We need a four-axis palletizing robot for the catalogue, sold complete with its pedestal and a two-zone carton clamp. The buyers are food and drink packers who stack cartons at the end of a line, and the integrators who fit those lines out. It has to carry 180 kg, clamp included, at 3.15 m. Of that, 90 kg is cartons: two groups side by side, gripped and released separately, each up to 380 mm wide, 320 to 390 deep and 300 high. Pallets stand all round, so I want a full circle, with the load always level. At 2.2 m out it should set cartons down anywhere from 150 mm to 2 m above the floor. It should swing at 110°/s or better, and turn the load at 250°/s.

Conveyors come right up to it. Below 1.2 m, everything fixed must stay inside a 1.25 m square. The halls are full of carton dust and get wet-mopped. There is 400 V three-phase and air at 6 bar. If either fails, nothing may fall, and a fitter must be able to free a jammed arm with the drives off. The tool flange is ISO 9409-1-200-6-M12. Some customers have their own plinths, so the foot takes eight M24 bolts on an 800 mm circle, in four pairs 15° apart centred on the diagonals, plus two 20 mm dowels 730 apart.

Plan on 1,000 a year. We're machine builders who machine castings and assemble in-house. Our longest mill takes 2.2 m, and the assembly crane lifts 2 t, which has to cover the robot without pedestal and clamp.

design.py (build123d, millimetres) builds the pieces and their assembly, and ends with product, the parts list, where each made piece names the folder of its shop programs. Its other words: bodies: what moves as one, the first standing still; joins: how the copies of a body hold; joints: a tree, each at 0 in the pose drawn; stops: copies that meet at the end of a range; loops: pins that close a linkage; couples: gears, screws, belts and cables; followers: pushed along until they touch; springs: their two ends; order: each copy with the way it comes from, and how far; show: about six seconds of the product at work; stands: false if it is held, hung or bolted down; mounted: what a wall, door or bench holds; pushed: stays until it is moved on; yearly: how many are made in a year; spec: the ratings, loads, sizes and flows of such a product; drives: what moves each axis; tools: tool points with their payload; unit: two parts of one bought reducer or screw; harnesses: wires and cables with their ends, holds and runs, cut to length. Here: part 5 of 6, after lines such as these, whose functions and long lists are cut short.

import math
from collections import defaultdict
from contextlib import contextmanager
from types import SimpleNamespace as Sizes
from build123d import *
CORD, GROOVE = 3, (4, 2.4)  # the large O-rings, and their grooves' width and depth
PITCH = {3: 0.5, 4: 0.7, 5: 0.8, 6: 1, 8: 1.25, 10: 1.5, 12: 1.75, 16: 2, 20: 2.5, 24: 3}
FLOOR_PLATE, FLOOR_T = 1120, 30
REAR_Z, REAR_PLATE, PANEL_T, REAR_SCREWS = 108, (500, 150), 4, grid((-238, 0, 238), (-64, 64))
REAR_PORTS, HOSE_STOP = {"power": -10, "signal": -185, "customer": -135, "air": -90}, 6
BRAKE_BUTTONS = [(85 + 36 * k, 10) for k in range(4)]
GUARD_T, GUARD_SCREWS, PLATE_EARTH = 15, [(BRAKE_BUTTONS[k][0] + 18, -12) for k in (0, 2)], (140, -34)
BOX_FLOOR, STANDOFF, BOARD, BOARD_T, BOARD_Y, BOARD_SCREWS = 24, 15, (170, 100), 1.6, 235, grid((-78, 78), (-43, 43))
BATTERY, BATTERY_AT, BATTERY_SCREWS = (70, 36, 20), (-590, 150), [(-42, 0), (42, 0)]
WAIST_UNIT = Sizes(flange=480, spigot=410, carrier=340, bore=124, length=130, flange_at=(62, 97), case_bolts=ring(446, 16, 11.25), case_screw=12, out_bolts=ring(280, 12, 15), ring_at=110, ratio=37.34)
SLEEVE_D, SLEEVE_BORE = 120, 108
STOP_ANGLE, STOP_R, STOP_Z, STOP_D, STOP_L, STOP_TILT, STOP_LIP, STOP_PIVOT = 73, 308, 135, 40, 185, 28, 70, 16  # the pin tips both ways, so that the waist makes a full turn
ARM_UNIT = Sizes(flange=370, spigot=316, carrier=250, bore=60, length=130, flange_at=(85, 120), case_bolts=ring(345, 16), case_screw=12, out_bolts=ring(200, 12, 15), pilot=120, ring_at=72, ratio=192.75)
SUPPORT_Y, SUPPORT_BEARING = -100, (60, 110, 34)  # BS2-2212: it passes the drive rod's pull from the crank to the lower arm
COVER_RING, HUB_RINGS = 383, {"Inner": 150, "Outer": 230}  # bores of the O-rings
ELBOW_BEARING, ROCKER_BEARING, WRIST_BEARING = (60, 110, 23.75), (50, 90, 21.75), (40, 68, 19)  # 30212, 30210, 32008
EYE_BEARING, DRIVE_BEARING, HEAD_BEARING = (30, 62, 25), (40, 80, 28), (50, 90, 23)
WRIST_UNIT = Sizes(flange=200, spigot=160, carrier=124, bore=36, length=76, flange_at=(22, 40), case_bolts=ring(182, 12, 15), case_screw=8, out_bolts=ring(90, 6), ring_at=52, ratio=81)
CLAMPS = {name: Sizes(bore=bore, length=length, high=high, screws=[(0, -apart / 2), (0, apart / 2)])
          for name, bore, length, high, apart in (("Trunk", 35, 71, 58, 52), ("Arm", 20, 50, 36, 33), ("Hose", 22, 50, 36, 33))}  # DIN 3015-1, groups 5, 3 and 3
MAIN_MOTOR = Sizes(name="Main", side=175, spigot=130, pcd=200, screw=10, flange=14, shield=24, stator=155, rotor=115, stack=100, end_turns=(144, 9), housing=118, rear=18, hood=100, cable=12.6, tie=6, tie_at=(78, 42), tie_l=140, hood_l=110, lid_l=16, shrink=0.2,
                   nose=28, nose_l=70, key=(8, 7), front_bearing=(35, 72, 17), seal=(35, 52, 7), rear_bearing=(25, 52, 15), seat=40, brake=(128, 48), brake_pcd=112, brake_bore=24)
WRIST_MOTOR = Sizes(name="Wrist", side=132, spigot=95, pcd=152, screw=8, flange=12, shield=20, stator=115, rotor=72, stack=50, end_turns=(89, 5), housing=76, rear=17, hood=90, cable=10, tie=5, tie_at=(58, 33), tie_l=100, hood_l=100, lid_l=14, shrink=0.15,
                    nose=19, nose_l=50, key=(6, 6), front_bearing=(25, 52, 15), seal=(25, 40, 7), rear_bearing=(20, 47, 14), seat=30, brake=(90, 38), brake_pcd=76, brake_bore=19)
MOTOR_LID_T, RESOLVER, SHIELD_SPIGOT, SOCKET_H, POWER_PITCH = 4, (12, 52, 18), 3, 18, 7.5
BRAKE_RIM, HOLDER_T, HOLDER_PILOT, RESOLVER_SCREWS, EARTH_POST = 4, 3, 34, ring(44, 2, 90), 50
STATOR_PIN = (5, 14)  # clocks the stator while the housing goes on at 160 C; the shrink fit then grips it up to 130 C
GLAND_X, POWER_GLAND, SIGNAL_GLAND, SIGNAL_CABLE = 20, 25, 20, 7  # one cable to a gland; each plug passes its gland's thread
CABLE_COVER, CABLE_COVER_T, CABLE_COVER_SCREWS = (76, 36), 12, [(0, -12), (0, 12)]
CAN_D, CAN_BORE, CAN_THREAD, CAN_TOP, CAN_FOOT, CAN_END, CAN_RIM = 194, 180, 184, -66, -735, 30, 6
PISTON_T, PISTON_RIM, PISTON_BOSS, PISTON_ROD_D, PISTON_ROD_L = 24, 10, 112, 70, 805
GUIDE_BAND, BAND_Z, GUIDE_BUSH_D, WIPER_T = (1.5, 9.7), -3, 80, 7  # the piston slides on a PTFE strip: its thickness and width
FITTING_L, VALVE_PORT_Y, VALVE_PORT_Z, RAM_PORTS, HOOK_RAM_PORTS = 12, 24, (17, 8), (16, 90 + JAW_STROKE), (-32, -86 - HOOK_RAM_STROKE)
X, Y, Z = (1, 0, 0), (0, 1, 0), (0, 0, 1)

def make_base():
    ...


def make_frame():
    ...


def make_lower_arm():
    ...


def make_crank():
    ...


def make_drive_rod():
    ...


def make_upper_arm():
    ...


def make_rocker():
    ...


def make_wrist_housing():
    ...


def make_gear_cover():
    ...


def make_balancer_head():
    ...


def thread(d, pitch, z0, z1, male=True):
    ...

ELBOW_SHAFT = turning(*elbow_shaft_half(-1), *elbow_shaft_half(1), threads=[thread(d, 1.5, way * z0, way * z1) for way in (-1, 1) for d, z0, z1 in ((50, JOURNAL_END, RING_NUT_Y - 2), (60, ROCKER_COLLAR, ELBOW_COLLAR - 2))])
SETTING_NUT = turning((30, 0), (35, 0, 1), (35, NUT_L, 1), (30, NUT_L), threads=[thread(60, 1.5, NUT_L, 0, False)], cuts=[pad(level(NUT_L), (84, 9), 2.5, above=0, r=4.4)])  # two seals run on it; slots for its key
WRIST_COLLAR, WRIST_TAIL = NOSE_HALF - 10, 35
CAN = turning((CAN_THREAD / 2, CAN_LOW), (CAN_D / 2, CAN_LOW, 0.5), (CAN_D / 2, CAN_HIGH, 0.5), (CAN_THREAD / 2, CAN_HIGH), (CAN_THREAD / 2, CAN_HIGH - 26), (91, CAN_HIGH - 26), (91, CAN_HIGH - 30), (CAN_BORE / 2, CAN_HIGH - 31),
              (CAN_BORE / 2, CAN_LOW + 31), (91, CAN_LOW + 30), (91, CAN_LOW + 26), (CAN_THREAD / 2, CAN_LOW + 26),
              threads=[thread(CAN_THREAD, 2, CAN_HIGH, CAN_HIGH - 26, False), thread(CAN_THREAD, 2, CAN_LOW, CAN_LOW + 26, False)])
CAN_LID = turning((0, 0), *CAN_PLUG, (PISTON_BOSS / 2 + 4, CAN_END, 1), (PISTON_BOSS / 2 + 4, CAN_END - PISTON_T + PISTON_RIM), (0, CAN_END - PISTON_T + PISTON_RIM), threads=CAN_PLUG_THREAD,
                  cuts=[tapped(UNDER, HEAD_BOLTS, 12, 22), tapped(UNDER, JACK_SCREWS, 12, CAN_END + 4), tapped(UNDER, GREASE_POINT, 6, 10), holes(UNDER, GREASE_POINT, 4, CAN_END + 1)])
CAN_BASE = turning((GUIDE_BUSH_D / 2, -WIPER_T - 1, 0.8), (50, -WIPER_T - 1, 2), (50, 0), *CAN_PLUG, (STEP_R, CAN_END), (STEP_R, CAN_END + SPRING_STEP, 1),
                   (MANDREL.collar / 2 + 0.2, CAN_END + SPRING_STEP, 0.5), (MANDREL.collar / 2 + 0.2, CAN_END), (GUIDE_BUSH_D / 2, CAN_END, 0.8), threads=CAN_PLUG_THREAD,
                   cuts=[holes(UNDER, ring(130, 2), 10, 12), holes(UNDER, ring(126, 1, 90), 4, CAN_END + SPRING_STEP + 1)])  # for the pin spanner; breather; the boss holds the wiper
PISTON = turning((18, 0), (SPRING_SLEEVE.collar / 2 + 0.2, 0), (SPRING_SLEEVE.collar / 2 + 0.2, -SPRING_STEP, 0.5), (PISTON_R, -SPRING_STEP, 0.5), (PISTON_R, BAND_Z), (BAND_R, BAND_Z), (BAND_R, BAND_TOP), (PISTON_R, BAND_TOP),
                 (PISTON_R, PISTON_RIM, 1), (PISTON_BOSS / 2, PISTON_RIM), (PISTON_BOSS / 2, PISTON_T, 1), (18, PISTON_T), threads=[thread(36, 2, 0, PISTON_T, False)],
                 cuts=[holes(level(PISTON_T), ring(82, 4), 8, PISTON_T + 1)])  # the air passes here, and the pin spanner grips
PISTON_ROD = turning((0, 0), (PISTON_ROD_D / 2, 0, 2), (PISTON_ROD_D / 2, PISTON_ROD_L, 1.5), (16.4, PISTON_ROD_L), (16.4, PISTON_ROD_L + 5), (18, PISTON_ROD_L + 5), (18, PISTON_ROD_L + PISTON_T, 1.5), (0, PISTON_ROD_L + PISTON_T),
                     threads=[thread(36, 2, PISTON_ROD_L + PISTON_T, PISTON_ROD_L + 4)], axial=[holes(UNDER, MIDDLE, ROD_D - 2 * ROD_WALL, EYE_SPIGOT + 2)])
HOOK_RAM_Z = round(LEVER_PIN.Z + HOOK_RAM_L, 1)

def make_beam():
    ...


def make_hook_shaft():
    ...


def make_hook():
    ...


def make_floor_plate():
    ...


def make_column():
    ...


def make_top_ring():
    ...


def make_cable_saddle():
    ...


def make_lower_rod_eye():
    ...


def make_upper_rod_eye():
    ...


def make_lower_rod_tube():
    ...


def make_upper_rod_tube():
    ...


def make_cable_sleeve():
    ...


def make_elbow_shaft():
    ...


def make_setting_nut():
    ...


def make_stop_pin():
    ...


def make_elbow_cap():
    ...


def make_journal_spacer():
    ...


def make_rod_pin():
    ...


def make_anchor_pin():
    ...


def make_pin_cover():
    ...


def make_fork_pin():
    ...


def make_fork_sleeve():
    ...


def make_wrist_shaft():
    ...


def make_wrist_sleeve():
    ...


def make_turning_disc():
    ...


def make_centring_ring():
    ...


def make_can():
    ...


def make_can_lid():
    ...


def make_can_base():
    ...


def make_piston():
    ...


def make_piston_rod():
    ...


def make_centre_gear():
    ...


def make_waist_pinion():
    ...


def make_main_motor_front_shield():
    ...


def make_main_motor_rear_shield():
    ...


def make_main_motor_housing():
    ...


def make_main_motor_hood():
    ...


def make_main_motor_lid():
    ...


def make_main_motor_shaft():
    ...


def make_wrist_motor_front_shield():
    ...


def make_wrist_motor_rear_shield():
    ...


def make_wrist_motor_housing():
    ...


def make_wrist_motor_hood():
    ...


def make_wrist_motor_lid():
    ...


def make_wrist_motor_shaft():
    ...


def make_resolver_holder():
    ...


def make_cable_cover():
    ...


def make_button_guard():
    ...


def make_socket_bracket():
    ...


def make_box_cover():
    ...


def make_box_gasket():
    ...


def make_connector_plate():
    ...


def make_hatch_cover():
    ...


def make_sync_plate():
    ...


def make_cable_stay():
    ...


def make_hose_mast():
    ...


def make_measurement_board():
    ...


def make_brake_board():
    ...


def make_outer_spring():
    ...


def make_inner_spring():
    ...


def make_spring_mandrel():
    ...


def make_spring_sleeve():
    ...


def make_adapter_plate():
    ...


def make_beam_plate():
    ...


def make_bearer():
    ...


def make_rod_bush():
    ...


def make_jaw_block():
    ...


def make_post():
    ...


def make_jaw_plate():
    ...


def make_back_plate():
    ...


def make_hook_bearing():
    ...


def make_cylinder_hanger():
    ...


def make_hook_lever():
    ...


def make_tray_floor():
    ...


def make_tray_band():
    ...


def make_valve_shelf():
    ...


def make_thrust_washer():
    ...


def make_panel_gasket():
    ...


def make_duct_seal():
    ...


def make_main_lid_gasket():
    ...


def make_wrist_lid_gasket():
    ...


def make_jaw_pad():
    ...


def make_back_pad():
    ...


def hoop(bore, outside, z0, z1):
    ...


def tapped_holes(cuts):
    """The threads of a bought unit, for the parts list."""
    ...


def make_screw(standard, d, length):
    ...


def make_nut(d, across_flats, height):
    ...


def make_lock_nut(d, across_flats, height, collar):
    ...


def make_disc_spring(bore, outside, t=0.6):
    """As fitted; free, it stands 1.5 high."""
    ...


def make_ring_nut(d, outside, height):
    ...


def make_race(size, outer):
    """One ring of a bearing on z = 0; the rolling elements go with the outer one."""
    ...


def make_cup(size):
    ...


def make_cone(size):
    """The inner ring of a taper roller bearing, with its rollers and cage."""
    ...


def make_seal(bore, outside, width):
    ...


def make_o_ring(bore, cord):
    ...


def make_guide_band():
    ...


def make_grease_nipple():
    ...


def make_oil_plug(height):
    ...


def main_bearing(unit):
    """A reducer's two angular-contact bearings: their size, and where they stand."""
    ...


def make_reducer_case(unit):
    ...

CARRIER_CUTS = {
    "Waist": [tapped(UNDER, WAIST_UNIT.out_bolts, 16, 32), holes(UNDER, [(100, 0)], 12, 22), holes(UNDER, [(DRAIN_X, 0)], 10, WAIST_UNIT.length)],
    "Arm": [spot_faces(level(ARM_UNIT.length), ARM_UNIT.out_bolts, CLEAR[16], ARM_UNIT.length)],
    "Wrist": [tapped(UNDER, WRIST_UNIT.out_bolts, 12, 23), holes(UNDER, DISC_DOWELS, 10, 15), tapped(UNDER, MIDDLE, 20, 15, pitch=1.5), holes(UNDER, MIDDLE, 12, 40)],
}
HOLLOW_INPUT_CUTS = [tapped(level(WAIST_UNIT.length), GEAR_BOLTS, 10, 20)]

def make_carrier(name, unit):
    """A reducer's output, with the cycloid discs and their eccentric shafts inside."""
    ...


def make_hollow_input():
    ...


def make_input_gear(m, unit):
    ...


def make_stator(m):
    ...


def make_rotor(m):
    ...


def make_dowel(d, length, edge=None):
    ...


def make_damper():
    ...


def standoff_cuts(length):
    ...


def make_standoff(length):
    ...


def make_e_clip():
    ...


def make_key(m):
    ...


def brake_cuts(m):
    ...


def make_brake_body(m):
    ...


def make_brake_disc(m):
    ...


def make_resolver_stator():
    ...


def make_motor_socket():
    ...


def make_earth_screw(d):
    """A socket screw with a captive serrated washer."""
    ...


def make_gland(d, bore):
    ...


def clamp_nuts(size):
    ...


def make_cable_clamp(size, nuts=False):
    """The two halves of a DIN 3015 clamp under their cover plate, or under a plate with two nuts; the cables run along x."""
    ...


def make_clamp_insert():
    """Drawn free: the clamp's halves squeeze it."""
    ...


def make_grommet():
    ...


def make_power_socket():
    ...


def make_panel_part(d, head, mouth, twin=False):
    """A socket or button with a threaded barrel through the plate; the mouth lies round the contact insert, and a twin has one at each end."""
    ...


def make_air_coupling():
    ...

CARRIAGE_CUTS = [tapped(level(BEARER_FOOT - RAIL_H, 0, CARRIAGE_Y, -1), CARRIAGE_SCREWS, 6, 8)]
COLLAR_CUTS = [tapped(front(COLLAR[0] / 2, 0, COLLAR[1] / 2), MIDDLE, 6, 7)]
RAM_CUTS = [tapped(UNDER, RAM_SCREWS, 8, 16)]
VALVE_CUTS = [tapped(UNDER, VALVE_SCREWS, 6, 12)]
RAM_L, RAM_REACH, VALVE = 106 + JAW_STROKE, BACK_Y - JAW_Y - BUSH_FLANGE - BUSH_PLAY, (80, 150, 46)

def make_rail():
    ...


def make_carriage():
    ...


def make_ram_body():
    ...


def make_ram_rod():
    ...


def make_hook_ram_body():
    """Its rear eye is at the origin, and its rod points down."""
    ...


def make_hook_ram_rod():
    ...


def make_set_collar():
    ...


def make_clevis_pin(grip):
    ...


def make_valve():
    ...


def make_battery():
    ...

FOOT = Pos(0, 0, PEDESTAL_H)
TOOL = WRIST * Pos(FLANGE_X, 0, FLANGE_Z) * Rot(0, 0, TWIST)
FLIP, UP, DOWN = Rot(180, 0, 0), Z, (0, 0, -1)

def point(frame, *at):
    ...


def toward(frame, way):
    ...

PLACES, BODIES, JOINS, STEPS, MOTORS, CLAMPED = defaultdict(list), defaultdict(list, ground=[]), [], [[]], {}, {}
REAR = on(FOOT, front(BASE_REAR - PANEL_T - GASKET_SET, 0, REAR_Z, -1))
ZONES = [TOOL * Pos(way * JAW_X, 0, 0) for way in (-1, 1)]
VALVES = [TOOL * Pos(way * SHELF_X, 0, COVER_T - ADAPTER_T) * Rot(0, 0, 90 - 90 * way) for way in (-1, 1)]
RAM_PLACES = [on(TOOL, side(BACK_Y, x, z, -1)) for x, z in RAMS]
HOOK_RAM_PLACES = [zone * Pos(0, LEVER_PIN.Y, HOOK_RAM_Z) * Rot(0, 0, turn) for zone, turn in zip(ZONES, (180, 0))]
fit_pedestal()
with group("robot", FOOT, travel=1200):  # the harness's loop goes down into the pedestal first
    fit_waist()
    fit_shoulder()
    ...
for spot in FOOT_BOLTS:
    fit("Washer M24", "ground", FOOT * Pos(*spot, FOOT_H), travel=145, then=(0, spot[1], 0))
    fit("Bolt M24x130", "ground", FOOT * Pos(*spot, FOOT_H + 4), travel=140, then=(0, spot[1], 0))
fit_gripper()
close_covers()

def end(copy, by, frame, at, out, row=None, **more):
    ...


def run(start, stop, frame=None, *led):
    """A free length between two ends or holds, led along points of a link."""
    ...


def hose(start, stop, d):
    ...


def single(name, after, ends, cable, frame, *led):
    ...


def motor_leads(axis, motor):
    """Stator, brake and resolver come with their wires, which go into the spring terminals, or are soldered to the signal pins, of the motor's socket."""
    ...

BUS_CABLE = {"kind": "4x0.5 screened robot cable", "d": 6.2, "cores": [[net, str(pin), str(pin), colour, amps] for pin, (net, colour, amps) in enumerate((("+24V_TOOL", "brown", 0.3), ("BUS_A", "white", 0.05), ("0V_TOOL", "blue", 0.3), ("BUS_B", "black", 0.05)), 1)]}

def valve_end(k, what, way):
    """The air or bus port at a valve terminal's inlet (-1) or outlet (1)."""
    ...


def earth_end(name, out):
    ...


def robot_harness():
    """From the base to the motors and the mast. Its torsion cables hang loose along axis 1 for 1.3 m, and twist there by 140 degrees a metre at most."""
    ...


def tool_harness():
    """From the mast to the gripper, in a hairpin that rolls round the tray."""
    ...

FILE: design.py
def box_leads():
    buttons = {f"button {k}": end(f"Brake button-{k}", "solder", REAR, (*spot, -20), DOWN, X, pitch=6) for k, spot in enumerate(BRAKE_BUTTONS, 1)}
    return [
        {"name": "Link", "after": "@connector plate", "runs": [{**run("socket", "link"), "cover": "twisted"}],
         "ends": {"socket": end("Signal socket-1", "solder", REAR, (REAR_PORTS["signal"], 0, -20), DOWN, X), "link": {"board": "Measurement board-1", "ref": "J5"}},
         "wires": [[net, f"socket.{pin}", f"link.{pin}", f"AWG24 {colour}", 0.3] for pin, (net, colour) in enumerate((("+24V", "red"), ("GND", "blue"), ("RX_P", "white"), ("RX_N", "brown"), ("TX_P", "green"), ("TX_N", "yellow")), 1)]},
        {"name": "Plate earth", "after": "@connector plate", "runs": [run("plate", "plate earth", FOOT, (-650, -105, 95), (-585, -62, 118))], "wires": [["PE", "plate.1", "plate earth.1", "4 mm2 green-yellow"]],
         "ends": {"plate": end("Earth screw 6-4", "ring M6", REAR, (*PLATE_EARTH, -PANEL_T), (-1, 0, 0), DOWN), "plate earth": earth_end("plate earth", Y)}},
        {"name": "Battery lead", "after": "@connector plate", "runs": [run("battery", "backup")],
         "ends": {"battery": end("Battery pack-1", "lead", FOOT, (BATTERY_AT[0] + 25, BATTERY_AT[1], BOX_FLOOR + BATTERY[2]), Z, X), "backup": {"board": "Measurement board-1", "ref": "J6"}},
         "wires": [["VBAT", "battery.1", "backup.1", "AWG24 red", 0.01], ["GND", "battery.2", "backup.2", "AWG24 black", 0.01]]},
        {"name": "Button leads", "after": "@connector plate", "ends": {**buttons, "buttons": {"board": "Brake board-1", "ref": "J6"}}, "runs": [run(name, "buttons") for name in buttons],
         "wires": [[net, f"button {k}.{pin}", f"buttons.{2 * k - 2 + pin}", f"AWG22 {colour}", 0.92] for k in MOTORS for pin, net, colour in ((1, "BUTTONS", "red"), (2, f"BRAKE{k}", "white"))]},
    ]


def gripper_lines():
    lines = [single(f"Valve {what} link", "@gripper", {f"{what} out": valve_end(2, what, 1), f"{what} in": valve_end(1, what, -1)}, cable, TOOL, (280, y - 40, -5), (0, y, -10), (-280, y - 40, -5))
             for what, cable, y in (("air", hose("", "", 10), 275), ("bus", BUS_CABLE, 258))]
    for k, (way, valve, zone, ram, hook_ram) in enumerate(zip((-1, 1), VALVES, ZONES, RAM_PLACES, HOOK_RAM_PLACES), 1):
        port = lambda face, y, by="fitting": end(f"Valve terminal-{k}", by, valve, (face * (VALVE[0] / 2 + FITTING_L), way * y, VALVE_PORT_Z[1]), (face, 0, 0))
        for use, y, z in (("shut", -VALVE_PORT_Y, RAM_PORTS[1]), ("open", VALVE_PORT_Y, RAM_PORTS[0])):
            lines.append(single(f"Clamp {k} {use} hose", "@gripper", {f"valve {k}": port(-1, y), use: end(f"Clamp cylinder-{k}", "fitting", ram, (0, 32 + FITTING_L, z), Y)}, hose("", "", 6), None))
        for use, y, z, x in (("in", -VALVE_PORT_Y, HOOK_RAM_PORTS[0], 85), ("out", VALVE_PORT_Y, HOOK_RAM_PORTS[1], 95)):
            led = [(way * (x + 105), y - 40, -20), (way * (x + 120), -180, -60), (way * (x + 60), -270, -130), (way * x, -285, HOOK_RAM_Z + z + 15)]
            lines.append(single(f"Hooks {k} {use} hose", "@gripper", {f"valve {k}": port(1, y), use: end(f"Hook cylinder-{k}", "fitting", hook_ram, (23 + FITTING_L, 0, z), X)}, hose("", "", 6), zone, *led))
        lines.append(single(f"Reed switch {k} lead", "@gripper", {f"valve {k}": port(-1, 0, "M8 3"), "reed": end(f"Clamp cylinder-{k}", "lead", ram, (0, 33, RAM_L - 80), DOWN, X)},
                            {"kind": "2x0.14 cable", "d": 3, "cores": [["+24V_TOOL", "1", "1", "brown", 0.01], [f"OPEN{k}", "3", "2", "blue", 0.01]]}, None))
    return lines


HARNESSES = [*[leads for axis, motor in MOTORS.items() for leads in motor_leads(axis, motor)], *box_leads(), robot_harness(), tool_harness(), *gripper_lines()]


# ================================================================ parts list
WHITE, JAW_GREY = "#e9e7df paint", "#74756f paint"
STANDARDS = {"Screw": "ISO4762", "Button screw": "ISO7380", "Bolt": "ISO4017", "Set screw": "ISO4026"}
SCREW_FINISHES = {"Bolt M24x130": "blackened steel", "Bolt M16x25": WHITE, "Screw M10x30": WHITE, "Screw M12x80": WHITE}
HOSE_CLAMP = "two-part cable clamp DIN 3015-1 group 3, with cover plate and split rubber insert, bores 9.6 and 5.9"
REDUCERS = {
    "Waist": "hollow cycloidal reducer 37.34:1, 4900 N m, with main bearings and lip seal",
    "Arm": "cycloidal reducer 192.75:1, 4900 N m, with main bearings, lip seal and input gear",
    "Wrist": "cycloidal reducer 81:1, 500 N m, with main bearings, lip seal and input gear",
}


def made(folder, material, finish, threads=()):
    return {"folder": folder, "material": material, "finish": finish, **({"threads": threads} if threads else {})}


def unit(name, grams, finish="ground steel", threads=(), material="steel"):
    return {"bought": name, "grams": grams, "finish": finish, "material": material, **({"threads": threads} if threads else {})}


def seal(size, grams, rubber="NBR"):
    return unit(f"rotary shaft seal {size} {rubber}", grams, "black rubber", material=f"rubber {rubber}")


PIECES = {
    "Floor plate": made("floor_plate", "mild steel S235", "dark grey paint"),
    "Column": made("column", "mild steel S235", "black paint"),
    "Top ring": made("top_ring", "mild steel S235", "black paint"),
    "Cable saddle": made("cable_saddle", "mild steel S235", "black paint"),
    "Base": made("base", "ductile iron", WHITE),
    "Frame": made("frame", "ductile iron", WHITE),
    "Lower arm": made("lower_arm", "ductile iron", WHITE),
    "Crank": made("crank", "ductile iron", WHITE),
    "Drive rod": made("drive_rod", "ductile iron", WHITE),
    "Upper arm": made("upper_arm", "ductile iron", WHITE),
    "Wrist housing": made("wrist_housing", "ductile iron", WHITE),
    "Gear cover": made("gear_cover", "ductile iron", WHITE),
    "Balancer head": made("balancer_head", "ductile iron", WHITE),
    "Rocker": made("rocker", "aluminium A356", WHITE),
    "Lower rod eye": made("lower_rod_eye", "cast steel", WHITE),
    "Upper rod eye": made("upper_rod_eye", "cast steel", WHITE),
    "Lower rod tube": made("lower_rod_tube", "structural steel S355", WHITE),
    "Upper rod tube": made("upper_rod_tube", "structural steel S355", WHITE),
    "Cable sleeve": made("cable_sleeve", "structural steel S355", "blackened steel"),
    "Elbow shaft": made("elbow_shaft", "alloy steel 42CrMo4", "blackened steel", ELBOW_SHAFT.threads),
    "Setting nut": made("setting_nut", "alloy steel 42CrMo4", "blackened steel", SETTING_NUT.threads),
    "Stop pin": made("stop_pin", "alloy steel 42CrMo4", "blackened steel"),
    "Elbow cap": made("elbow_cap", "aluminium 6061-T6", WHITE),
    "Journal spacer": made("journal_spacer", "mild steel S235", WHITE),
    "Rod pin": made("rod_pin", "alloy steel 42CrMo4", WHITE),
    "Pin cover": made("pin_cover", "alloy steel 42CrMo4", WHITE),
    "Anchor pin": made("anchor_pin", "alloy steel 42CrMo4", WHITE),
    "Fork pin": made("fork_pin", "alloy steel 42CrMo4", WHITE),
    "Fork sleeve": made("fork_sleeve", "steel C45", "blackened steel"),
    "Wrist shaft": made("wrist_shaft", "alloy steel 42CrMo4", WHITE),
    "Wrist sleeve": made("wrist_sleeve", "steel C45", "blackened steel"),
    "Turning disc": made("turning_disc", "steel C45", "blackened steel"),
    "Centring ring": made("centring_ring", "steel C45", "blackened steel"),
    "Can": made("can", "structural steel S355", WHITE, CAN.threads),
    "Can lid": made("can_lid", "steel C45", WHITE, CAN_LID.threads),

    "Can base": made("can_base", "steel C45", WHITE, CAN_BASE.threads),
    "Piston": made("piston", "ductile iron", "blackened steel", PISTON.threads),
    "Piston rod": made("piston_rod", "structural steel S355", "chrome", PISTON_ROD.threads),
    "Centre gear": made("centre_gear", "alloy steel 42CrMo4", "steel"),
    "Waist pinion": made("waist_pinion", "alloy steel 42CrMo4", "steel"),
    "Main motor front shield": made("main_motor_front_shield", "ductile iron", WHITE),
    "Main motor rear shield": made("main_motor_rear_shield", "aluminium A356", WHITE),
    "Main motor housing": made("main_motor_housing", "aluminium 6063-T6", WHITE),
    "Main motor hood": made("main_motor_hood", "aluminium 6063-T6", WHITE),
    "Main motor lid": made("main_motor_lid", "aluminium 5052-H32", WHITE),
    "Main motor shaft": made("main_motor_shaft", "alloy steel 42CrMo4", "steel"),
    "Wrist motor front shield": made("wrist_motor_front_shield", "ductile iron", WHITE),
    "Wrist motor rear shield": made("wrist_motor_rear_shield", "aluminium A356", WHITE),
    "Wrist motor housing": made("wrist_motor_housing", "aluminium 6063-T6", WHITE),
    "Wrist motor hood": made("wrist_motor_hood", "aluminium 6063-T6", WHITE),
    "Wrist motor lid": made("wrist_motor_lid", "aluminium 5052-H32", WHITE),
    "Wrist motor shaft": made("wrist_motor_shaft", "alloy steel 42CrMo4", "steel"),
    "Resolver holder": made("resolver_holder", "aluminium 6061-T6", "aluminium"),
    "Cable cover": made("cable_cover", "aluminium 6061-T6", WHITE),
    "Box cover": made("box_cover", "mild steel S235", WHITE),
    "Box gasket": made("box_gasket", "rubber NBR", "black rubber"),
    "Connector plate": made("connector_plate", "mild steel S235", "zinc steel"),
    "Button guard": made("button_guard", "mild steel S235", "zinc steel"),
    "Hatch cover": made("hatch_cover", "mild steel S235", WHITE),
    "Sync plate": made("sync_plate", "mild steel S235", "dark grey paint"),
    "Cable stay": made("cable_stay", "mild steel S235", "zinc steel"),
    "Hose mast": made("hose_mast", "mild steel S235", "zinc steel"),
    "Socket bracket": made("socket_bracket", "mild steel S235", "zinc steel"),
    "Measurement board": made("measurement_board", "FR4", "green"),
    "Brake board": made("brake_board", "FR4", "green"),
    "Outer spring": made("outer_spring", "spring steel", "blackened steel"),
    "Inner spring": made("inner_spring", "spring steel", "blackened steel"),
    "Spring mandrel": made("spring_mandrel", "acetal (POM)", "black plastic"),
    "Spring sleeve": made("spring_sleeve", "acetal (POM)", "black plastic"),
    "Adapter plate": made("adapter_plate", "aluminium 6061-T6", "aluminium"),
    "Beam": made("beam", "aluminium 6063-T6", "aluminium"),
    "Beam plate": made("beam_plate", "aluminium 5052-H32", JAW_GREY),
    "Bearer": made("bearer", "aluminium 6061-T6", "aluminium"),
    "Jaw block": made("jaw_block", "aluminium 6061-T6", "black anodised aluminium"),
    "Rod bush": made("rod_bush", "steel C45", "blackened steel"),
    "Post": made("post", "aluminium 6061-T6", "aluminium"),
    "Jaw plate": made("jaw_plate", "aluminium 6061-T6", JAW_GREY),
    "Back plate": made("back_plate", "aluminium 6061-T6", JAW_GREY),
    "Hook bearing": made("hook_bearing", "acetal (POM)", "black plastic"),
    "Cylinder hanger": made("cylinder_hanger", "aluminium 6061-T6", "aluminium"),
    "Hook shaft": made("hook_shaft", "stainless steel 304", "stainless steel"),
    "Hook lever": made("hook_lever", "stainless steel 304", "stainless steel"),
    "Hook": made("hook", "stainless steel 304", "stainless steel"),
    "Tray floor": made("tray_floor", "stainless steel 304", "stainless steel"),
    "Tray band": made("tray_band", "stainless steel 304", "stainless steel"),
    "Valve shelf": made("valve_shelf", "aluminium 5052-H32", "aluminium"),
    "Thrust washer": made("thrust_washer", "acetal (POM)", "black plastic"),
    "Panel gasket": made("panel_gasket", "rubber NBR", "black rubber"),
    "Duct seal": made("duct_seal", "rubber NBR", "black rubber"),
    "Main lid gasket": made("main_lid_gasket", "rubber NBR", "black rubber"),
    "Wrist lid gasket": made("wrist_lid_gasket", "rubber NBR", "black rubber"),
    "Jaw pad": made("jaw_pad", "rubber NR", "dark grey rubber"),
    "Back pad": made("back_pad", "rubber NR", "dark grey rubber"),
    "Waist reducer case": unit(REDUCERS["Waist"], 52000, WHITE),
    "Waist reducer carrier": unit(REDUCERS["Waist"], 58000, WHITE, tapped_holes(CARRIER_CUTS["Waist"])),
    "Waist main bearing outer ring": unit(REDUCERS["Waist"], 2500),
    "Waist main bearing inner ring": unit(REDUCERS["Waist"], 1250),
    "Arm reducer case": unit(REDUCERS["Arm"], 27000, WHITE),
    "Arm reducer carrier": unit(REDUCERS["Arm"], 32000, WHITE, tapped_holes(CARRIER_CUTS["Arm"])),
    "Arm main bearing outer ring": unit(REDUCERS["Arm"], 1900),
    "Arm main bearing inner ring": unit(REDUCERS["Arm"], 900),
    "Wrist reducer case": unit(REDUCERS["Wrist"], 4300, WHITE),
    "Wrist reducer carrier": unit(REDUCERS["Wrist"], 4100, WHITE, tapped_holes(CARRIER_CUTS["Wrist"])),
    "Wrist main bearing outer ring": unit(REDUCERS["Wrist"], 420),
    "Wrist main bearing inner ring": unit(REDUCERS["Wrist"], 180),
    "Waist reducer input": unit(REDUCERS["Waist"], 7000, threads=tapped_holes(HOLLOW_INPUT_CUTS)),
    "Arm reducer input gear": unit(REDUCERS["Arm"], 1000),
    "Wrist reducer input gear": unit(REDUCERS["Wrist"], 240),
    "Support bearing outer ring": unit("sealed spherical roller bearing BS2-2212, 60 x 110 x 34", 845),
    "Support bearing inner ring": unit("sealed spherical roller bearing BS2-2212, 60 x 110 x 34", 455),
    "Elbow bearing outer ring": unit("taper roller bearing 30212, 60 x 110 x 23.75", 290),
    "Elbow bearing inner ring": unit("taper roller bearing 30212, 60 x 110 x 23.75", 590),
    "Rocker bearing outer ring": unit("taper roller bearing 30210, 50 x 90 x 21.75", 178),
    "Rocker bearing inner ring": unit("taper roller bearing 30210, 50 x 90 x 21.75", 362),
    "Wrist bearing outer ring": unit("taper roller bearing 32008, 40 x 68 x 19", 92),
    "Wrist bearing inner ring": unit("taper roller bearing 32008, 40 x 68 x 19", 188),
    "Rod bearing outer ring": unit("sealed spherical roller bearing BS2-2206, 30 x 62 x 25", 221),
    "Rod bearing inner ring": unit("sealed spherical roller bearing BS2-2206, 30 x 62 x 25", 119),
    "Drive bearing outer ring": unit("sealed spherical roller bearing BS2-2208, 40 x 80 x 28", 370),
    "Drive bearing inner ring": unit("sealed spherical roller bearing BS2-2208, 40 x 80 x 28", 200),
    "Head bearing outer ring": unit("spherical roller bearing 22210, 50 x 90 x 23", 410),
    "Head bearing inner ring": unit("spherical roller bearing 22210, 50 x 90 x 23", 220),
    "Main stator": unit("frameless servo motor 155 x 100, 31 N m, 5 kW without pause, 400 V, 19 A, 4250 rpm at most, with thermistor", 7000, "copper"),
    "Main rotor": unit("frameless servo motor 155 x 100, 31 N m, 5 kW without pause, 400 V, 19 A, 4250 rpm at most, with thermistor", 6900),
    "Main front bearing outer ring": unit("ball bearing 6207-2RS, 35 x 72 x 17", 188),
    "Main front bearing inner ring": unit("ball bearing 6207-2RS, 35 x 72 x 17", 102),
    "Main rear bearing outer ring": unit("ball bearing 6205-2RS, 25 x 52 x 15", 84),
    "Main rear bearing inner ring": unit("ball bearing 6205-2RS, 25 x 52 x 15", 46),
    "Main brake body": unit("permanent-magnet holding brake 50 N m, 24 V 22 W, 128 x 48", 3200, "zinc steel", tapped_holes(brake_cuts(MAIN_MOTOR))),
    "Main brake disc": unit("permanent-magnet holding brake 50 N m, 24 V 22 W, 128 x 48", 350),
    "Main motor seal": seal("35x52x7", 12, "FKM"),
    "Main key": unit("parallel key DIN 6885 A 8x7x25", 9),
    "Main motor O-ring": {"bought": "ORING 127x2", "material": "rubber NBR"},
    "Main power gland": unit("brass EMC cable gland M25x1.5, long thread, IP68, closed on 12.6 mm", 45, "nickel", [thread(POWER_GLAND, 1.5, 0, -CABLE_COVER_T)], "brass C360"),
    "Wrist stator": unit("frameless servo motor 115 x 50, 8.2 N m, 2 kW without pause, 400 V, 6 A, 4500 rpm at most, with thermistor", 3000, "copper"),
    "Wrist rotor": unit("frameless servo motor 115 x 50, 8.2 N m, 2 kW without pause, 400 V, 6 A, 4500 rpm at most, with thermistor", 1250),
    "Wrist front bearing outer ring": unit("ball bearing 6205-2RS, 25 x 52 x 15", 84),
    "Wrist front bearing inner ring": unit("ball bearing 6205-2RS, 25 x 52 x 15", 46),
    "Wrist rear bearing outer ring": unit("ball bearing 6204-2RS, 20 x 47 x 14", 72),
    "Wrist rear bearing inner ring": unit("ball bearing 6204-2RS, 20 x 47 x 14", 38),
    "Wrist brake body": unit("permanent-magnet holding brake 10 N m, 24 V 18 W, 90 x 38", 1200, "zinc steel", tapped_holes(brake_cuts(WRIST_MOTOR))),
    "Wrist brake disc": unit("permanent-magnet holding brake 10 N m, 24 V 18 W, 90 x 38", 140),
    "Wrist motor seal": seal("25x40x7", 12, "FKM"),
    "Wrist key": unit("parallel key DIN 6885 A 6x6x25", 9),
    "Wrist motor O-ring": {"bought": "ORING 92x2", "material": "rubber NBR"},
    "Wrist power gland": unit("brass EMC cable gland M25x1.5, long thread, IP68, closed on 10 mm", 45, "nickel", [thread(POWER_GLAND, 1.5, 0, -CABLE_COVER_T)], "brass C360"),
    "Signal gland": unit("brass EMC cable gland M20x1.5, long thread, IP68, closed on 7 mm", 30, "nickel", [thread(SIGNAL_GLAND, 1.5, 0, -CABLE_COVER_T)], "brass C360"),
    "Resolver stator": unit("brushless resolver size 21, 4 to 7 V 4 kHz, ratio 0.5", 150),
    "Resolver rotor": unit("brushless resolver size 21, 4 to 7 V 4 kHz, ratio 0.5", 55),
    "Motor socket": unit("motor connector block 600 V: Mega-Fit 6-pin socket on spring terminals with barriers, Micro-Fit 10-pin socket", 30, "black plastic", material="PBT-GF30 V0"),
    "Sleeve seal": seal("120x150x12", 95),
    "Elbow inner seal": seal("60x80x8", 28),
    "Elbow outer seal": seal("70x110x8", 70),
    "Rocker seal": seal("70x90x10", 38),
    "Wrist seal": seal("50x68x8", 22),
    "Head seal": seal("62x80x8", 26),
    "Waist reducer O-ring": {"bought": "ORING 405x3", "material": "rubber NBR"},
    "Arm reducer O-ring": {"bought": "ORING 310x3", "material": "rubber NBR"},
    "Wrist reducer O-ring": {"bought": "ORING 155x3", "material": "rubber NBR"},
    "Inner hub O-ring": {"bought": "ORING 150x3", "material": "rubber NBR"},
    "Outer hub O-ring": {"bought": "ORING 230x3", "material": "rubber NBR"},
    "Sleeve O-ring": {"bought": "ORING 118x2.5", "material": "rubber NBR"},
    "Drain O-ring": {"bought": "ORING 14x2.5", "material": "rubber NBR"},
    "Main disc spring": {**unit("ball bearing disc spring 51.5 x 35.5 x 0.6, 1.5 high", 5, "blackened steel", material="spring steel"), "flexible": True},
    "Wrist disc spring": {**unit("ball bearing disc spring 46.5 x 30.5 x 0.6, 1.5 high", 5, "blackened steel", material="spring steel"), "flexible": True},
    "Cover O-ring": {"bought": "ORING 383x3", "material": "rubber NBR"},
    "Oil plug": unit("magnetic screw plug M20x1.5 with sealing ring", 45, WHITE, [thread(20, 1.5, 0, -12)]),
    "Drain coupling": unit("oil drain quick coupling M20x1.5 with cap", 120, "blackened steel", [thread(20, 1.5, 0, -12)]),
    "Damper": unit("polyurethane impact buffer 70 x 64 x 45, 90 Shore A, on a steel plate", 360, WHITE),
    "Screw cap": unit("plastic cap for a 21 counterbore", 1, WHITE, material="HDPE"),
    "Grommet": unit("split cable grommet for a 56 hole, with bores of 12.6 and 7", 60, "black rubber", material="rubber NBR"),
    "Trunk clamp": unit("two-part cable clamp DIN 3015-1 group 5, bore 35, with cover plate", 120, "black plastic", (), "PA6-GF30"),
    "Trunk nut clamp": unit("two-part cable clamp DIN 3015-1 group 5, bore 35, with nut plate", 125, "black plastic", tapped_holes(clamp_nuts(CLAMPS["Trunk"])), "PA6-GF30"),
    "Arm clamp": unit("two-part cable clamp DIN 3015-1 group 3, bore 20, with cover plate", 65, "black plastic", (), "PA6-GF30"),
    "Arm nut clamp": unit("two-part cable clamp DIN 3015-1 group 3, bore 20, with nut plate", 70, "black plastic", tapped_holes(clamp_nuts(CLAMPS["Arm"])), "PA6-GF30"),
    "Hose clamp": unit(HOSE_CLAMP, 62, "black plastic", (), "PA6-GF30"),
    "Hose clamp insert": unit(HOSE_CLAMP, 12, "black rubber", (), "rubber NBR"),
    "Elbow ring nut": unit("self-locking ring nut GUK M50x1.5, 70 x 14", 165, threads=[thread(50, 1.5, 0, 14, False)]),
    "Wrist ring nut": unit("self-locking ring nut GUK M35x1.5, 52 x 11", 80, threads=[thread(WRIST_TAIL, 1.5, 0, 11, False)]),
    "Rod nut": {"bought": "ISO10511 M16x1.5"},
    "Washer M24": {"bought": "ISO7089 M24", "finish": "blackened steel"},
    "Washer M16": {"bought": "ISO7089 M16"},
    "Pinion washer": unit("shaft end washer 8.4 x 36 x 3", 22),
    "Dowel 20x60": {"bought": "ISO2338 20x60"},
    "Dowel 16x80": {"bought": "ISO2338 16x80"},
    "Dowel 12x40": {"bought": "ISO2338 12x40"},
    "Dowel 12x24": {"bought": "ISO2338 12x24"},
    "Dowel 10x30": {"bought": "ISO2338 10x30"},
    "Dowel 5x14": {"bought": "ISO2338 5x14"},
    "Anchor bolt": unit("concrete anchor bolt M20", 150, "blackened steel"),
    "Power socket": unit("heavy-duty panel socket size 16 B, modular, 12 pins of 40 A and 8 of 16 A, 500 V, with earthed frame", 290, "grey paint", material="aluminium A380"),
    "Signal socket": unit("M17 panel socket, 8 pins, M20x1.5", 35, "nickel", [thread(20, 1.5, 0, -20)], "brass C360"),
    "Customer socket": unit("M12 panel socket, 4 pins, 4 A, M20x1.5", 35, "nickel", [thread(20, 1.5, 0, -20)], "brass C360"),
    "Bus feed-through": unit("M12 panel feed-through, 4 pins, 4 A, M20x1.5", 35, "nickel", [thread(20, 1.5, 0, -20)], "brass C360"),
    "Air coupling": unit("push-in bulkhead air fitting for hose 10, M20x1.5", 35, "nickel", [thread(20, 1.5, 0, -20)], "brass C360"),
    "Brake button": unit("panel push button 16 mm, momentary, IP67, 24 V 3 A", 35, "black plastic", [thread(16, 1, 0, -20)], "brass C360"),
    "Panel nut M20": unit("hex lock nut M20x1.5, 24 across flats, 3 high", 5, "nickel", [thread(20, 1.5, 0, 3, False)], "brass C360"),
    "Panel nut M16": unit("hex lock nut M16x1, 19 across flats, 2.5 high", 3, "nickel", [thread(16, 1, 0, 2.5, False)], "brass C360"),
    "Standoff": unit("hexagon standoff M4 x 15, male and female", 5, "nickel", [thread(4, 0.7, 0, -8), *tapped_holes(standoff_cuts(STANDOFF))], "brass C360"),
    "Earth post": unit("hexagon standoff M4 x 50, male and female", 17, "nickel", [thread(4, 0.7, 0, -8), *tapped_holes(standoff_cuts(EARTH_POST))], "brass C360"),
    "Earth screw 4": unit("earth screw M4 with captive serrated washer", 2, "zinc steel", [thread(4, PITCH[4], 0, -6)]),
    "Earth screw 6": unit("earth screw M6 with captive serrated washer", 5, "zinc steel", [thread(6, PITCH[6], 0, -8)]),
    "Rail": unit("profile rail and carriage 25, long, 280 long, 32.7 kN", 900),
    "Carriage": unit("profile rail and carriage 25, long, 280 long, 32.7 kN", 690, "blackened steel", tapped_holes(CARRIAGE_CUTS)),
    "Clamp cylinder": unit("ISO air cylinder 50 x 150, 1178 N out and 990 N in at 6 bar, with push-in fittings and a 24 V reed switch", 1400, "black anodised aluminium", tapped_holes(RAM_CUTS), "aluminium 6063-T6"),
    "Clamp cylinder rod": unit("ISO air cylinder 50 x 150, 1178 N out and 990 N in at 6 bar, with push-in fittings and a 24 V reed switch", 740, "chrome", [thread(16, 1.5, RAM_REACH, RAM_REACH + 42)]),
    "Hook cylinder": unit("round air cylinder 40 x 100, 754 N at 6 bar, with rod clevis and push-in fittings", 580, "stainless steel"),
    "Hook cylinder rod": unit("round air cylinder 40 x 100, 754 N at 6 bar, with rod clevis and push-in fittings", 355, "chrome"),
    "Set collar": unit("set collar DIN 705 A 20, 32 x 14, stainless", 52, "stainless steel", tapped_holes(COLLAR_CUTS), "stainless steel 304"),
    "Hanger pin": unit("clevis pin 10 x 30 with groove", 25),
    "Clevis pin": unit("clevis pin 10 x 20 with groove", 19),
    "E-clip": {"bought": "DIN6799 8", "flexible": True},
    "Valve terminal": unit("valve terminal, two bistable 5/2 solenoid valves 24 V 1 W with check valves, pressure regulator, bus node and sensor input", 620, "light grey plastic", tapped_holes(VALVE_CUTS), "aluminium A380"),
    "Guide bush": unit("sintered bronze bush 70 x 80 x 30", 240, "bronze", material="sintered bronze"),
    "Guide band": {**unit("piston guide band 9.7 x 1.5, bronze-filled PTFE strip", 25, "brown plastic", material="PTFE"), "flexible": True},
    "Rod wiper": unit("rod wiper 70x80x7 NBR, in a steel case", 25, "black rubber", material="rubber NBR"),
    "Grease nipple": unit("grease nipple DIN 71412 A M6", 3, "zinc steel", [thread(6, PITCH[6], 0, -5.5)]),
    "Battery pack": unit("lithium backup battery pack 3.6 V 5.2 Ah, primary cells, with fuse and lead", 55, "dark grey plastic", material="ABS V0"),
    **{name: {"bought": f"{STANDARDS[kind]} {size}", "finish": SCREW_FINISHES.get(name, "zinc steel")} for name in PLACES for kind, _, size in [name.rpartition(" ")] if kind in STANDARDS and size[0] == "M"},
}


def copies(name, shape):
    return [place * shape for place in PLACES[name]]


if __name__ == "__main__":
    assembly = Compound(children=[
        *copies("Floor plate", make_floor_plate()),  # Floor plate
        *copies("Column", make_column()),  # Column
        *copies("Top ring", make_top_ring()),  # Top ring
        *copies("Cable saddle", make_cable_saddle()),  # Cable saddle
        *copies("Base", make_base()),  # Base
        *copies("Frame", make_frame()),  # Frame
        *copies("Lower arm", make_lower_arm()),  # Lower arm
        *copies("Crank", make_crank()),  # Crank
        *copies("Drive rod", make_drive_rod()),  # Drive rod
        *copies("Upper arm", make_upper_arm()),  # Upper arm
        *copies("Wrist housing", make_wrist_housing()),  # Wrist housing
        *copies("Gear cover", make_gear_cover()),  # Gear cover
        *copies("Balancer head", make_balancer_head()),  # Balancer head
        *copies("Rocker", make_rocker()),  # Rocker
        *copies("Lower rod eye", make_lower_rod_eye()),  # Lower rod eye
        *copies("Upper rod eye", make_upper_rod_eye()),  # Upper rod eye
        *copies("Lower rod tube", make_lower_rod_tube()),  # Lower rod tube
        *copies("Upper rod tube", make_upper_rod_tube()),  # Upper rod tube
        *copies("Cable sleeve", make_cable_sleeve()),  # Cable sleeve
        *copies("Elbow shaft", make_elbow_shaft()),  # Elbow shaft
        *copies("Setting nut", make_setting_nut()),  # Setting nut
        *copies("Stop pin", make_stop_pin()),  # Stop pin
        *copies("Elbow cap", make_elbow_cap()),  # Elbow cap
        *copies("Journal spacer", make_journal_spacer()),  # Journal spacer
        *copies("Rod pin", make_rod_pin()),  # Rod pin
        *copies("Pin cover", make_pin_cover()),  # Pin cover
        *copies("Anchor pin", make_anchor_pin()),  # Anchor pin
        *copies("Fork pin", make_fork_pin()),  # Fork pin
        *copies("Fork sleeve", make_fork_sleeve()),  # Fork sleeve
        *copies("Wrist shaft", make_wrist_shaft()),  # Wrist shaft
        *copies("Wrist sleeve", make_wrist_sleeve()),  # Wrist sleeve
        *copies("Turning disc", make_turning_disc()),  # Turning disc
        *copies("Centring ring", make_centring_ring()),  # Centring ring
        *copies("Can", make_can()),  # Can
        *copies("Can lid", make_can_lid()),  # Can lid
        *copies("Can base", make_can_base()),  # Can base
        *copies("Piston", make_piston()),  # Piston
        *copies("Piston rod", make_piston_rod()),  # Piston rod
        *copies("Centre gear", make_centre_gear()),  # Centre gear
        *copies("Waist pinion", make_waist_pinion()),  # Waist pinion
        *copies("Main motor front shield", make_main_motor_front_shield()),  # Main motor front shield
        *copies("Main motor rear shield", make_main_motor_rear_shield()),  # Main motor rear shield
        *copies("Main motor housing", make_main_motor_housing()),  # Main motor housing
        *copies("Main motor hood", make_main_motor_hood()),  # Main motor hood
        *copies("Main motor lid", make_main_motor_lid()),  # Main motor lid
        *copies("Main motor shaft", make_main_motor_shaft()),  # Main motor shaft
        *copies("Wrist motor front shield", make_wrist_motor_front_shield()),  # Wrist motor front shield
        *copies("Wrist motor rear shield", make_wrist_motor_rear_shield()),  # Wrist motor rear shield
        *copies("Wrist motor housing", make_wrist_motor_housing()),  # Wrist motor housing
        *copies("Wrist motor hood", make_wrist_motor_hood()),  # Wrist motor hood
        *copies("Wrist motor lid", make_wrist_motor_lid()),  # Wrist motor lid
        *copies("Wrist motor shaft", make_wrist_motor_shaft()),  # Wrist motor shaft
        *copies("Resolver holder", make_resolver_holder()),  # Resolver holder
        *copies("Cable cover", make_cable_cover()),  # Cable cover
        *copies("Box cover", make_box_cover()),  # Box cover
        *copies("Box gasket", make_box_gasket()),  # Box gasket
        *copies("Connector plate", make_connector_plate()),  # Connector plate
        *copies("Button guard", make_button_guard()),  # Button guard
        *copies("Hatch cover", make_hatch_cover()),  # Hatch cover
        *copies("Sync plate", make_sync_plate()),  # Sync plate
        *copies("Cable stay", make_cable_stay()),  # Cable stay
        *copies("Hose mast", make_hose_mast()),  # Hose mast
        *copies("Socket bracket", make_socket_bracket()),  # Socket bracket
        *copies("Measurement board", make_measurement_board()),  # Measurement board
        *copies("Brake board", make_brake_board()),  # Brake board
        *copies("Outer spring", make_outer_spring()),  # Outer spring
        *copies("Inner spring", make_inner_spring()),  # Inner spring
        *copies("Spring mandrel", make_spring_mandrel()),  # Spring mandrel
        *copies("Spring sleeve", make_spring_sleeve()),  # Spring sleeve
        *copies("Adapter plate", make_adapter_plate()),  # Adapter plate
        *copies("Beam", make_beam()),  # Beam
        *copies("Beam plate", make_beam_plate()),  # Beam plate
        *copies("Bearer", make_bearer()),  # Bearer
        *copies("Jaw block", make_jaw_block()),  # Jaw block
        *copies("Rod bush", make_rod_bush()),  # Rod bush
        *copies("Post", make_post()),  # Post
        *copies("Jaw plate", make_jaw_plate()),  # Jaw plate
        *copies("Back plate", make_back_plate()),  # Back plate
        *copies("Hook bearing", make_hook_bearing()),  # Hook bearing
        *copies("Cylinder hanger", make_cylinder_hanger()),  # Cylinder hanger
        *copies("Hook shaft", make_hook_shaft()),  # Hook shaft
        *copies("Hook lever", make_hook_lever()),  # Hook lever
        *copies("Hook", make_hook()),  # Hook
        *copies("Tray floor", make_tray_floor()),  # Tray floor
        *copies("Tray band", make_tray_band()),  # Tray band
        *copies("Valve shelf", make_valve_shelf()),  # Valve shelf
        *copies("Thrust washer", make_thrust_washer()),  # Thrust washer
        *copies("Panel gasket", make_panel_gasket()),  # Panel gasket
        *copies("Duct seal", make_duct_seal()),  # Duct seal
        *copies("Main lid gasket", make_main_lid_gasket()),  # Main lid gasket
        *copies("Wrist lid gasket", make_wrist_lid_gasket()),  # Wrist lid gasket
        *copies("Jaw pad", make_jaw_pad()),  # Jaw pad
        *copies("Back pad", make_back_pad()),  # Back pad
        *copies("Waist reducer case", make_reducer_case(WAIST_UNIT)),  # Waist reducer case
        *copies("Waist reducer carrier", make_carrier("Waist", WAIST_UNIT)),  # Waist reducer carrier
        *copies("Waist main bearing outer ring", make_race(main_bearing(WAIST_UNIT)[0], True)),  # Waist main bearing outer ring
        *copies("Waist main bearing inner ring", make_race(main_bearing(WAIST_UNIT)[0], False)),  # Waist main bearing inner ring
        *copies("Arm reducer case", make_reducer_case(ARM_UNIT)),  # Arm reducer case
        *copies("Arm reducer carrier", make_carrier("Arm", ARM_UNIT)),  # Arm reducer carrier
        *copies("Arm main bearing outer ring", make_race(main_bearing(ARM_UNIT)[0], True)),  # Arm main bearing outer ring
        *copies("Arm main bearing inner ring", make_race(main_bearing(ARM_UNIT)[0], False)),  # Arm main bearing inner ring
        *copies("Wrist reducer case", make_reducer_case(WRIST_UNIT)),  # Wrist reducer case
        *copies("Wrist reducer carrier", make_carrier("Wrist", WRIST_UNIT)),  # Wrist reducer carrier
        *copies("Wrist main bearing outer ring", make_race(main_bearing(WRIST_UNIT)[0], True)),  # Wrist main bearing outer ring
        *copies("Wrist main bearing inner ring", make_race(main_bearing(WRIST_UNIT)[0], False)),  # Wrist main bearing inner ring
        *copies("Waist reducer input", make_hollow_input()),  # Waist reducer input
        *copies("Arm reducer input gear", make_input_gear(MAIN_MOTOR, ARM_UNIT)),  # Arm reducer input gear
        *copies("Wrist reducer input gear", make_input_gear(WRIST_MOTOR, WRIST_UNIT)),  # Wrist reducer input gear
        *copies("Support bearing outer ring", make_race(SUPPORT_BEARING, True)),  # Support bearing outer ring
        *copies("Support bearing inner ring", make_race(SUPPORT_BEARING, False)),  # Support bearing inner ring
        *copies("Elbow bearing outer ring", make_cup(ELBOW_BEARING)),  # Elbow bearing outer ring
        *copies("Elbow bearing inner ring", make_cone(ELBOW_BEARING)),  # Elbow bearing inner ring
        *copies("Rocker bearing outer ring", make_cup(ROCKER_BEARING)),  # Rocker bearing outer ring
        *copies("Rocker bearing inner ring", make_cone(ROCKER_BEARING)),  # Rocker bearing inner ring
        *copies("Wrist bearing outer ring", make_cup(WRIST_BEARING)),  # Wrist bearing outer ring
        *copies("Wrist bearing inner ring", make_cone(WRIST_BEARING)),  # Wrist bearing inner ring
        *copies("Rod bearing outer ring", make_race(EYE_BEARING, True)),  # Rod bearing outer ring
        *copies("Rod bearing inner ring", make_race(EYE_BEARING, False)),  # Rod bearing inner ring
        *copies("Drive bearing outer ring", make_race(DRIVE_BEARING, True)),  # Drive bearing outer ring
        *copies("Drive bearing inner ring", make_race(DRIVE_BEARING, False)),  # Drive bearing inner ring
        *copies("Head bearing outer ring", make_race(HEAD_BEARING, True)),  # Head bearing outer ring
        *copies("Head bearing inner ring", make_race(HEAD_BEARING, False)),  # Head bearing inner ring
        *copies("Main stator", make_stator(MAIN_MOTOR)),  # Main stator
        *copies("Main rotor", make_rotor(MAIN_MOTOR)),  # Main rotor
        *copies("Main front bearing outer ring", make_race(MAIN_MOTOR.front_bearing, True)),  # Main front bearing outer ring
        *copies("Main front bearing inner ring", make_race(MAIN_MOTOR.front_bearing, False)),  # Main front bearing inner ring
        *copies("Main rear bearing outer ring", make_race(MAIN_MOTOR.rear_bearing, True)),  # Main rear bearing outer ring
        *copies("Main rear bearing inner ring", make_race(MAIN_MOTOR.rear_bearing, False)),  # Main rear bearing inner ring
        *copies("Main brake body", make_brake_body(MAIN_MOTOR)),  # Main brake body
        *copies("Main brake disc", make_brake_disc(MAIN_MOTOR)),  # Main brake disc
        *copies("Main motor seal", make_seal(*MAIN_MOTOR.seal)),  # Main motor seal
        *copies("Main key", make_key(MAIN_MOTOR)),  # Main key
        *copies("Main motor O-ring", make_o_ring(MAIN_MOTOR.spigot - 3.6, 2)),  # Main motor O-ring
        *copies("Main power gland", make_gland(POWER_GLAND, MAIN_MOTOR.cable)),  # Main power gland
        *copies("Wrist stator", make_stator(WRIST_MOTOR)),  # Wrist stator
        *copies("Wrist rotor", make_rotor(WRIST_MOTOR)),  # Wrist rotor
        *copies("Wrist front bearing outer ring", make_race(WRIST_MOTOR.front_bearing, True)),  # Wrist front bearing outer ring
        *copies("Wrist front bearing inner ring", make_race(WRIST_MOTOR.front_bearing, False)),  # Wrist front bearing inner ring
        *copies("Wrist rear bearing outer ring", make_race(WRIST_MOTOR.rear_bearing, True)),  # Wrist rear bearing outer ring
        *copies("Wrist rear bearing inner ring", make_race(WRIST_MOTOR.rear_bearing, False)),  # Wrist rear bearing inner ring
        *copies("Wrist brake body", make_brake_body(WRIST_MOTOR)),  # Wrist brake body
        *copies("Wrist brake disc", make_brake_disc(WRIST_MOTOR)),  # Wrist brake disc
        *copies("Wrist motor seal", make_seal(*WRIST_MOTOR.seal)),  # Wrist motor seal
        *copies("Wrist key", make_key(WRIST_MOTOR)),  # Wrist key
        *copies("Wrist motor O-ring", make_o_ring(WRIST_MOTOR.spigot - 3.6, 2)),  # Wrist motor O-ring
        *copies("Wrist power gland", make_gland(POWER_GLAND, WRIST_MOTOR.cable)),  # Wrist power gland
        *copies("Signal gland", make_gland(SIGNAL_GLAND, SIGNAL_CABLE)),  # Signal gland
        *copies("Resolver stator", make_resolver_stator()),  # Resolver stator
        *copies("Resolver rotor", hoop(RESOLVER[0], 28, 0, 15)),  # Resolver rotor
        *copies("Motor socket", make_motor_socket()),  # Motor socket
        *copies("Sleeve seal", make_seal(120, 150, 12)),  # Sleeve seal
        *copies("Elbow inner seal", make_seal(60, 80, 8)),  # Elbow inner seal
        *copies("Elbow outer seal", make_seal(70, 110, 8)),  # Elbow outer seal
        *copies("Rocker seal", make_seal(70, 90, 10)),  # Rocker seal
        *copies("Wrist seal", make_seal(50, 68, 8)),  # Wrist seal
        *copies("Head seal", make_seal(62, 80, 8)),  # Head seal
        *copies("Waist reducer O-ring", make_o_ring(WAIST_UNIT.spigot - GROOVE[1] - CORD, CORD)),  # Waist reducer O-ring
        *copies("Arm reducer O-ring", make_o_ring(ARM_UNIT.spigot - GROOVE[1] - CORD, CORD)),  # Arm reducer O-ring
        *copies("Wrist reducer O-ring", make_o_ring(WRIST_UNIT.spigot - GROOVE[1] - CORD, CORD)),  # Wrist reducer O-ring
        *copies("Inner hub O-ring", make_o_ring(HUB_RINGS["Inner"], CORD)),  # Inner hub O-ring
        *copies("Outer hub O-ring", make_o_ring(HUB_RINGS["Outer"], CORD)),  # Outer hub O-ring
        *copies("Sleeve O-ring", make_o_ring(SLEEVE_D - 0.5, 2.5)),  # Sleeve O-ring
        *copies("Drain O-ring", make_o_ring(14, 2.5)),  # Drain O-ring
        *copies("Main disc spring", make_disc_spring(35.5, 51.5)),  # Main disc spring
        *copies("Wrist disc spring", make_disc_spring(30.5, 46.5)),  # Wrist disc spring
        *copies("Cover O-ring", make_o_ring(COVER_RING, CORD)),  # Cover O-ring
        *copies("Oil plug", make_oil_plug(8)),  # Oil plug
        *copies("Drain coupling", make_oil_plug(48)),  # Drain coupling
        *copies("Damper", make_damper()),  # Damper
        *copies("Screw cap", make_dowel(21.1, 3.5, 0.5)),  # Screw cap
        *copies("Grommet", make_grommet()),  # Grommet
        *copies("Trunk clamp", make_cable_clamp(CLAMPS["Trunk"])),  # Trunk clamp
        *copies("Trunk nut clamp", make_cable_clamp(CLAMPS["Trunk"], True)),  # Trunk nut clamp
        *copies("Arm clamp", make_cable_clamp(CLAMPS["Arm"])),  # Arm clamp
        *copies("Arm nut clamp", make_cable_clamp(CLAMPS["Arm"], True)),  # Arm nut clamp
        *copies("Hose clamp", make_cable_clamp(CLAMPS["Hose"])),  # Hose clamp
        *copies("Hose clamp insert", make_clamp_insert()),  # Hose clamp insert
        *copies("Elbow ring nut", make_ring_nut(50, 70, 14)),  # Elbow ring nut
        *copies("Wrist ring nut", make_ring_nut(WRIST_TAIL, 52, 11)),  # Wrist ring nut
        *copies("Rod nut", make_lock_nut(16, 24, 14.8, 19.6)),  # Rod nut
        *copies("Washer M24", hoop(25, 44, 0, 4)),  # Washer M24
        *copies("Washer M16", hoop(17, 30, 0, 3)),  # Washer M16
        *copies("Pinion washer", hoop(8.4, 36, 0, 3)),  # Pinion washer
        *copies("Dowel 20x60", make_dowel(20, 60)),  # Dowel 20x60
        *copies("Dowel 16x80", make_dowel(STOP_PIVOT, 80)),  # Dowel 16x80
        *copies("Dowel 12x40", make_dowel(12, 40)),  # Dowel 12x40
        *copies("Dowel 12x24", make_dowel(12, 24)),  # Dowel 12x24
        *copies("Dowel 10x30", make_dowel(10, 30)),  # Dowel 10x30
        *copies("Dowel 5x14", make_dowel(*STATOR_PIN)),  # Dowel 5x14
        *copies("Anchor bolt", make_screw("ISO4017", 20, FLOOR_T)),  # Anchor bolt
        *copies("Power socket", make_power_socket()),  # Power socket
        *copies("Signal socket", make_panel_part(20, 18, 13)),  # Signal socket
        *copies("Customer socket", make_panel_part(20, 16, 10)),  # Customer socket
        *copies("Bus feed-through", make_panel_part(20, 16, 10, True)),  # Bus feed-through
        *copies("Air coupling", make_air_coupling()),  # Air coupling
        *copies("Brake button", make_panel_part(16, 7, 0)),  # Brake button
        *copies("Panel nut M20", make_nut(20, 24, 3)),  # Panel nut M20
        *copies("Panel nut M16", make_nut(16, 19, 2.5)),  # Panel nut M16
        *copies("Standoff", make_standoff(STANDOFF)),  # Standoff
        *copies("Earth post", make_standoff(EARTH_POST)),  # Earth post
        *copies("Earth screw 4", make_earth_screw(4)),  # Earth screw 4
        *copies("Earth screw 6", make_earth_screw(6)),  # Earth screw 6
        *copies("Rail", make_rail()),  # Rail
        *copies("Carriage", make_carriage()),  # Carriage
        *copies("Clamp cylinder", make_ram_body()),  # Clamp cylinder
        *copies("Clamp cylinder rod", make_ram_rod()),  # Clamp cylinder rod
        *copies("Hook cylinder", make_hook_ram_body()),  # Hook cylinder
        *copies("Hook cylinder rod", make_hook_ram_rod()),  # Hook cylinder rod
        *copies("Set collar", make_set_collar()),  # Set collar
        *copies("Hanger pin", make_clevis_pin(30)),  # Hanger pin
        *copies("Clevis pin", make_clevis_pin(20)),  # Clevis pin
        *copies("E-clip", make_e_clip()),  # E-clip
        *copies("Valve terminal", make_valve()),  # Valve terminal
        *copies("Guide bush", hoop(PISTON_ROD_D + 0.15, GUIDE_BUSH_D, 0, CAN_END)),  # Guide bush
        *copies("Guide band", make_guide_band()),  # Guide band
        *copies("Rod wiper", make_seal(PISTON_ROD_D, GUIDE_BUSH_D, WIPER_T)),  # Rod wiper
        *copies("Grease nipple", make_grease_nipple()),  # Grease nipple
        *copies("Battery pack", make_battery()),  # Battery pack
        *copies("Bolt M16x25", make_screw("ISO4017", 16, 25)),  # Bolt M16x25

        *copies("Bolt M24x130", make_screw("ISO4017", 24, 130)),  # Bolt M24x130
        *copies("Button screw M6x12", make_screw("ISO7380", 6, 12)),  # Button screw M6x12
        *copies("Button screw M6x25", make_screw("ISO7380", 6, 25)),  # Button screw M6x25
        *copies("Button screw M8x20", make_screw("ISO7380", 8, 20)),  # Button screw M8x20
        *copies("Button screw M8x25", make_screw("ISO7380", 8, 25)),  # Button screw M8x25
        *copies("Button screw M8x35", make_screw("ISO7380", 8, 35)),  # Button screw M8x35
        *copies("Screw M3x30", make_screw("ISO4762", 3, 30)),  # Screw M3x30
        *copies("Screw M4x8", make_screw("ISO4762", 4, 8)),  # Screw M4x8
        *copies("Screw M4x20", make_screw("ISO4762", 4, 20)),  # Screw M4x20
        *copies("Screw M5x14", make_screw("ISO4762", 5, 14)),  # Screw M5x14
        *copies("Screw M5x45", make_screw("ISO4762", 5, 45)),  # Screw M5x45
        *copies("Screw M5x50", make_screw("ISO4762", 5, 50)),  # Screw M5x50
        *copies("Screw M5x100", make_screw("ISO4762", 5, 100)),  # Screw M5x100
        *copies("Screw M6x12", make_screw("ISO4762", 6, 12)),  # Screw M6x12
        *copies("Screw M6x16", make_screw("ISO4762", 6, 16)),  # Screw M6x16
        *copies("Screw M6x25", make_screw("ISO4762", 6, 25)),  # Screw M6x25
        *copies("Screw M6x40", make_screw("ISO4762", 6, 40)),  # Screw M6x40
        *copies("Screw M6x50", make_screw("ISO4762", 6, 50)),  # Screw M6x50
        *copies("Screw M6x55", make_screw("ISO4762", 6, 55)),  # Screw M6x55
        *copies("Screw M6x60", make_screw("ISO4762", 6, 60)),  # Screw M6x60
        *copies("Screw M6x65", make_screw("ISO4762", 6, 65)),  # Screw M6x65
        *copies("Screw M6x70", make_screw("ISO4762", 6, 70)),  # Screw M6x70
        *copies("Screw M6x110", make_screw("ISO4762", 6, 110)),  # Screw M6x110
        *copies("Screw M6x140", make_screw("ISO4762", 6, 140)),  # Screw M6x140
        *copies("Screw M8x16", make_screw("ISO4762", 8, 16)),  # Screw M8x16
        *copies("Screw M8x20", make_screw("ISO4762", 8, 20)),  # Screw M8x20
        *copies("Screw M8x25", make_screw("ISO4762", 8, 25)),  # Screw M8x25
        *copies("Screw M8x35", make_screw("ISO4762", 8, 35)),  # Screw M8x35
        *copies("Screw M8x45", make_screw("ISO4762", 8, 45)),  # Screw M8x45
        *copies("Screw M8x55", make_screw("ISO4762", 8, 55)),  # Screw M8x55
        *copies("Screw M10x30", make_screw("ISO4762", 10, 30)),  # Screw M10x30
        *copies("Screw M10x50", make_screw("ISO4762", 10, 50)),  # Screw M10x50
        *copies("Screw M12x25", make_screw("ISO4762", 12, 25)),  # Screw M12x25
        *copies("Screw M12x30", make_screw("ISO4762", 12, 30)),  # Screw M12x30
        *copies("Screw M12x35", make_screw("ISO4762", 12, 35)),  # Screw M12x35
        *copies("Screw M12x60", make_screw("ISO4762", 12, 60)),  # Screw M12x60
        *copies("Screw M12x80", make_screw("ISO4762", 12, 80)),  # Screw M12x80
        *copies("Screw M16x60", make_screw("ISO4762", 16, 60)),  # Screw M16x60
        *copies("Screw M16x160", make_screw("ISO4762", 16, 160)),  # Screw M16x160
        *copies("Set screw M6x8", make_screw("ISO4026", 6, 8)),  # Set screw M6x8
        *copies("Set screw M10x25", make_screw("ISO4026", 10, 25)),  # Set screw M10x25
        *copies("Set screw M12x30", make_screw("ISO4026", 12, 30)),  # Set screw M12x30
    ])

MID_DIP, MID_LEAN = 22, 50  # each arm runs its whole range with the other here


def hinge(name, parent, child, frame, axis=Y, **more):
    return {"name": name, "type": "hinge", "on": parent, "moves": child, "at": point(frame), "axis": toward(frame, axis), **more}


def slide(name, parent, child, frame, axis, travel):
    return {**hinge(name, parent, child, frame, axis, range=travel), "type": "slide"}


def loop(first, second, frame, axis=Y):
    return {"between": [first, second], "at": point(frame), "axis": toward(frame, axis)}


def about(limits, drawn):
    return [limit - drawn for limit in limits]
